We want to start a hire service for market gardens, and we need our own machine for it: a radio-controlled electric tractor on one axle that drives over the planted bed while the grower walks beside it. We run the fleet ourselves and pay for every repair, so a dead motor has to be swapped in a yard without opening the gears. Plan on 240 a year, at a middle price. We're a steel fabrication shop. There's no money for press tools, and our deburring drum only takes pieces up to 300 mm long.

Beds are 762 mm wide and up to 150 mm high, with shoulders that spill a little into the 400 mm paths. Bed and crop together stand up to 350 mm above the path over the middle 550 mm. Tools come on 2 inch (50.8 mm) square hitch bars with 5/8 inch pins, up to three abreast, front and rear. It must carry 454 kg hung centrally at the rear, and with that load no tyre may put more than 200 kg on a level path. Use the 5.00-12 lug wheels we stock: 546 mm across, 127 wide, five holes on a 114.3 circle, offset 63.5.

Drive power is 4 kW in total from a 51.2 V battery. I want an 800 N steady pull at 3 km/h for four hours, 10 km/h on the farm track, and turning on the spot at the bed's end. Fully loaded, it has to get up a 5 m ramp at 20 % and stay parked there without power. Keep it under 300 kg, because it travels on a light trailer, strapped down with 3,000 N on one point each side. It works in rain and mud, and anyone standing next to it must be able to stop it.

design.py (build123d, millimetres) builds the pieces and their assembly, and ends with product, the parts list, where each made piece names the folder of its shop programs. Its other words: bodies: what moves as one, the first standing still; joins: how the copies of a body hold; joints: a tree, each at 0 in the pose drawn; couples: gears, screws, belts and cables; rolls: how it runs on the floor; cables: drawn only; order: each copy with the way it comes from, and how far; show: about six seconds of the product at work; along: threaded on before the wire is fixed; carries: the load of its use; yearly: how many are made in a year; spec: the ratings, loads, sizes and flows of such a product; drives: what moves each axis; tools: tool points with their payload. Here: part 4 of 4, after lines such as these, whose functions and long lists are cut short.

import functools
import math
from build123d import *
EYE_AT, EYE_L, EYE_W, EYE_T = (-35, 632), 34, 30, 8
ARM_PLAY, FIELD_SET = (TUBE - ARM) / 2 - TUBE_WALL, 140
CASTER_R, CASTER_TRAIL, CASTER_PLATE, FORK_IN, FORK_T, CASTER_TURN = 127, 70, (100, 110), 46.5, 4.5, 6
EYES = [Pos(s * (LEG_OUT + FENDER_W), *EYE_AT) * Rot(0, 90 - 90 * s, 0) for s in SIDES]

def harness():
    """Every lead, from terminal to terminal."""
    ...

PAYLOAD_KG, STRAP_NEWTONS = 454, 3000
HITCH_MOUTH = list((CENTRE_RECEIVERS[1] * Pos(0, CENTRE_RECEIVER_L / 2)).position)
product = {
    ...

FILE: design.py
    # 51.2 V, 100 A peak: pack, 150 A fuse, battery switch, contactor, both controllers; back through the shunt (25 mm2). The pack's plugs are pulled for any service.
    # Each controller: three phases to its motor (10 mm2, 120 A peak), and a six-core lead for the Hall sensors and the thermistor.
    # Two short 10 mm2 leads feed the fuse block from the contactor's studs, and every thinner plus lead starts at a fuse. The voltmeter has its own fuse and minus lead.
    # Precharge, 1.1 A: 5 A fuse, first relay, 47 ohm, 5 A fuse, the contactor's outlet. The board reads that bus by a single lead: it closes the contactor only above 90 %, and does not start if the bus stays up.
    # 58.4 V, 40 A: the charging inlet, second relay, 50 A fuse, battery switch (6 mm2). The charger's plug closes a loop across two pilot contacts, which tells the board to hold the drives off.
    # The charger's own 12 V auxiliary output pulls that relay in (0.17 A), through the other two and a two-core lead, so it also reaches a flat pack whose BMS has cut off.
    # 12 V, 5 A, isolated: the converter, fed behind the switch through a 5 A fuse, to the mixer board. By two-core leads the board switches the contactor's coil (0.33 A), the first relay (0.17 A), both lamps and the buzzer,
    # and both motors' brakes (1.25 A each); each fan (0.25 A) hangs on its motor's brake supply. Without current the springs hold 2 x 220 N m at the wheels, which parks 711 kg on 23 %.
    # Each stop button has a four-core lead, and the board joins the two in series: one pair of contacts feeds the coils of contactor and first relay, the other returns the brakes' current, and the board reads both. Any one contact stops the tractor.
    # The start button and the shunt's sense pair are inputs of the board. Each of its ties to the pack's minus has a resettable fuse.
    # 5 V, 0.1 A: the board's regulator, for its chip and the radio receiver, whose coax goes to the antenna. A four-core lead gives each controller speed, direction and range.
    # The leads are tied to the four stays and to each other, and the studs wear rubber boots; ties and boots are left undrawn
    "cables": harness(),
    "show": [{"move": {"left front clamp": 360}, "seconds": 0.4},
             {"move": {"front arm": -FIELD_SET}, "seconds": 0.7},
             {"move": {"left front clamp": 0}, "seconds": 0.4},
             {"move": {"roll": -900, "front swivel": -CASTER_TURN}, "seconds": 1.6},
             {"move": {"front swivel": 180 - CASTER_TURN, "rear swivel": -180}, "seconds": 0.8},
             {"move": {"roll": 900}, "seconds": 2.1}],
    "spec": {"grams": 257000, "volts": 51.2, "watts": 4000,
             "loads": [{"on": "Centre receiver-2", "newtons": round(PAYLOAD_KG * 9.81), "way": [0, 0, -1], "at": HITCH_MOUTH},
                       {"on": "Lashing eye-2", "newtons": STRAP_NEWTONS, "way": [0, 0, -1], "at": list((EYES[1] * Pos(EYE_L - EYE_W / 2, 0)).position)}]},
}
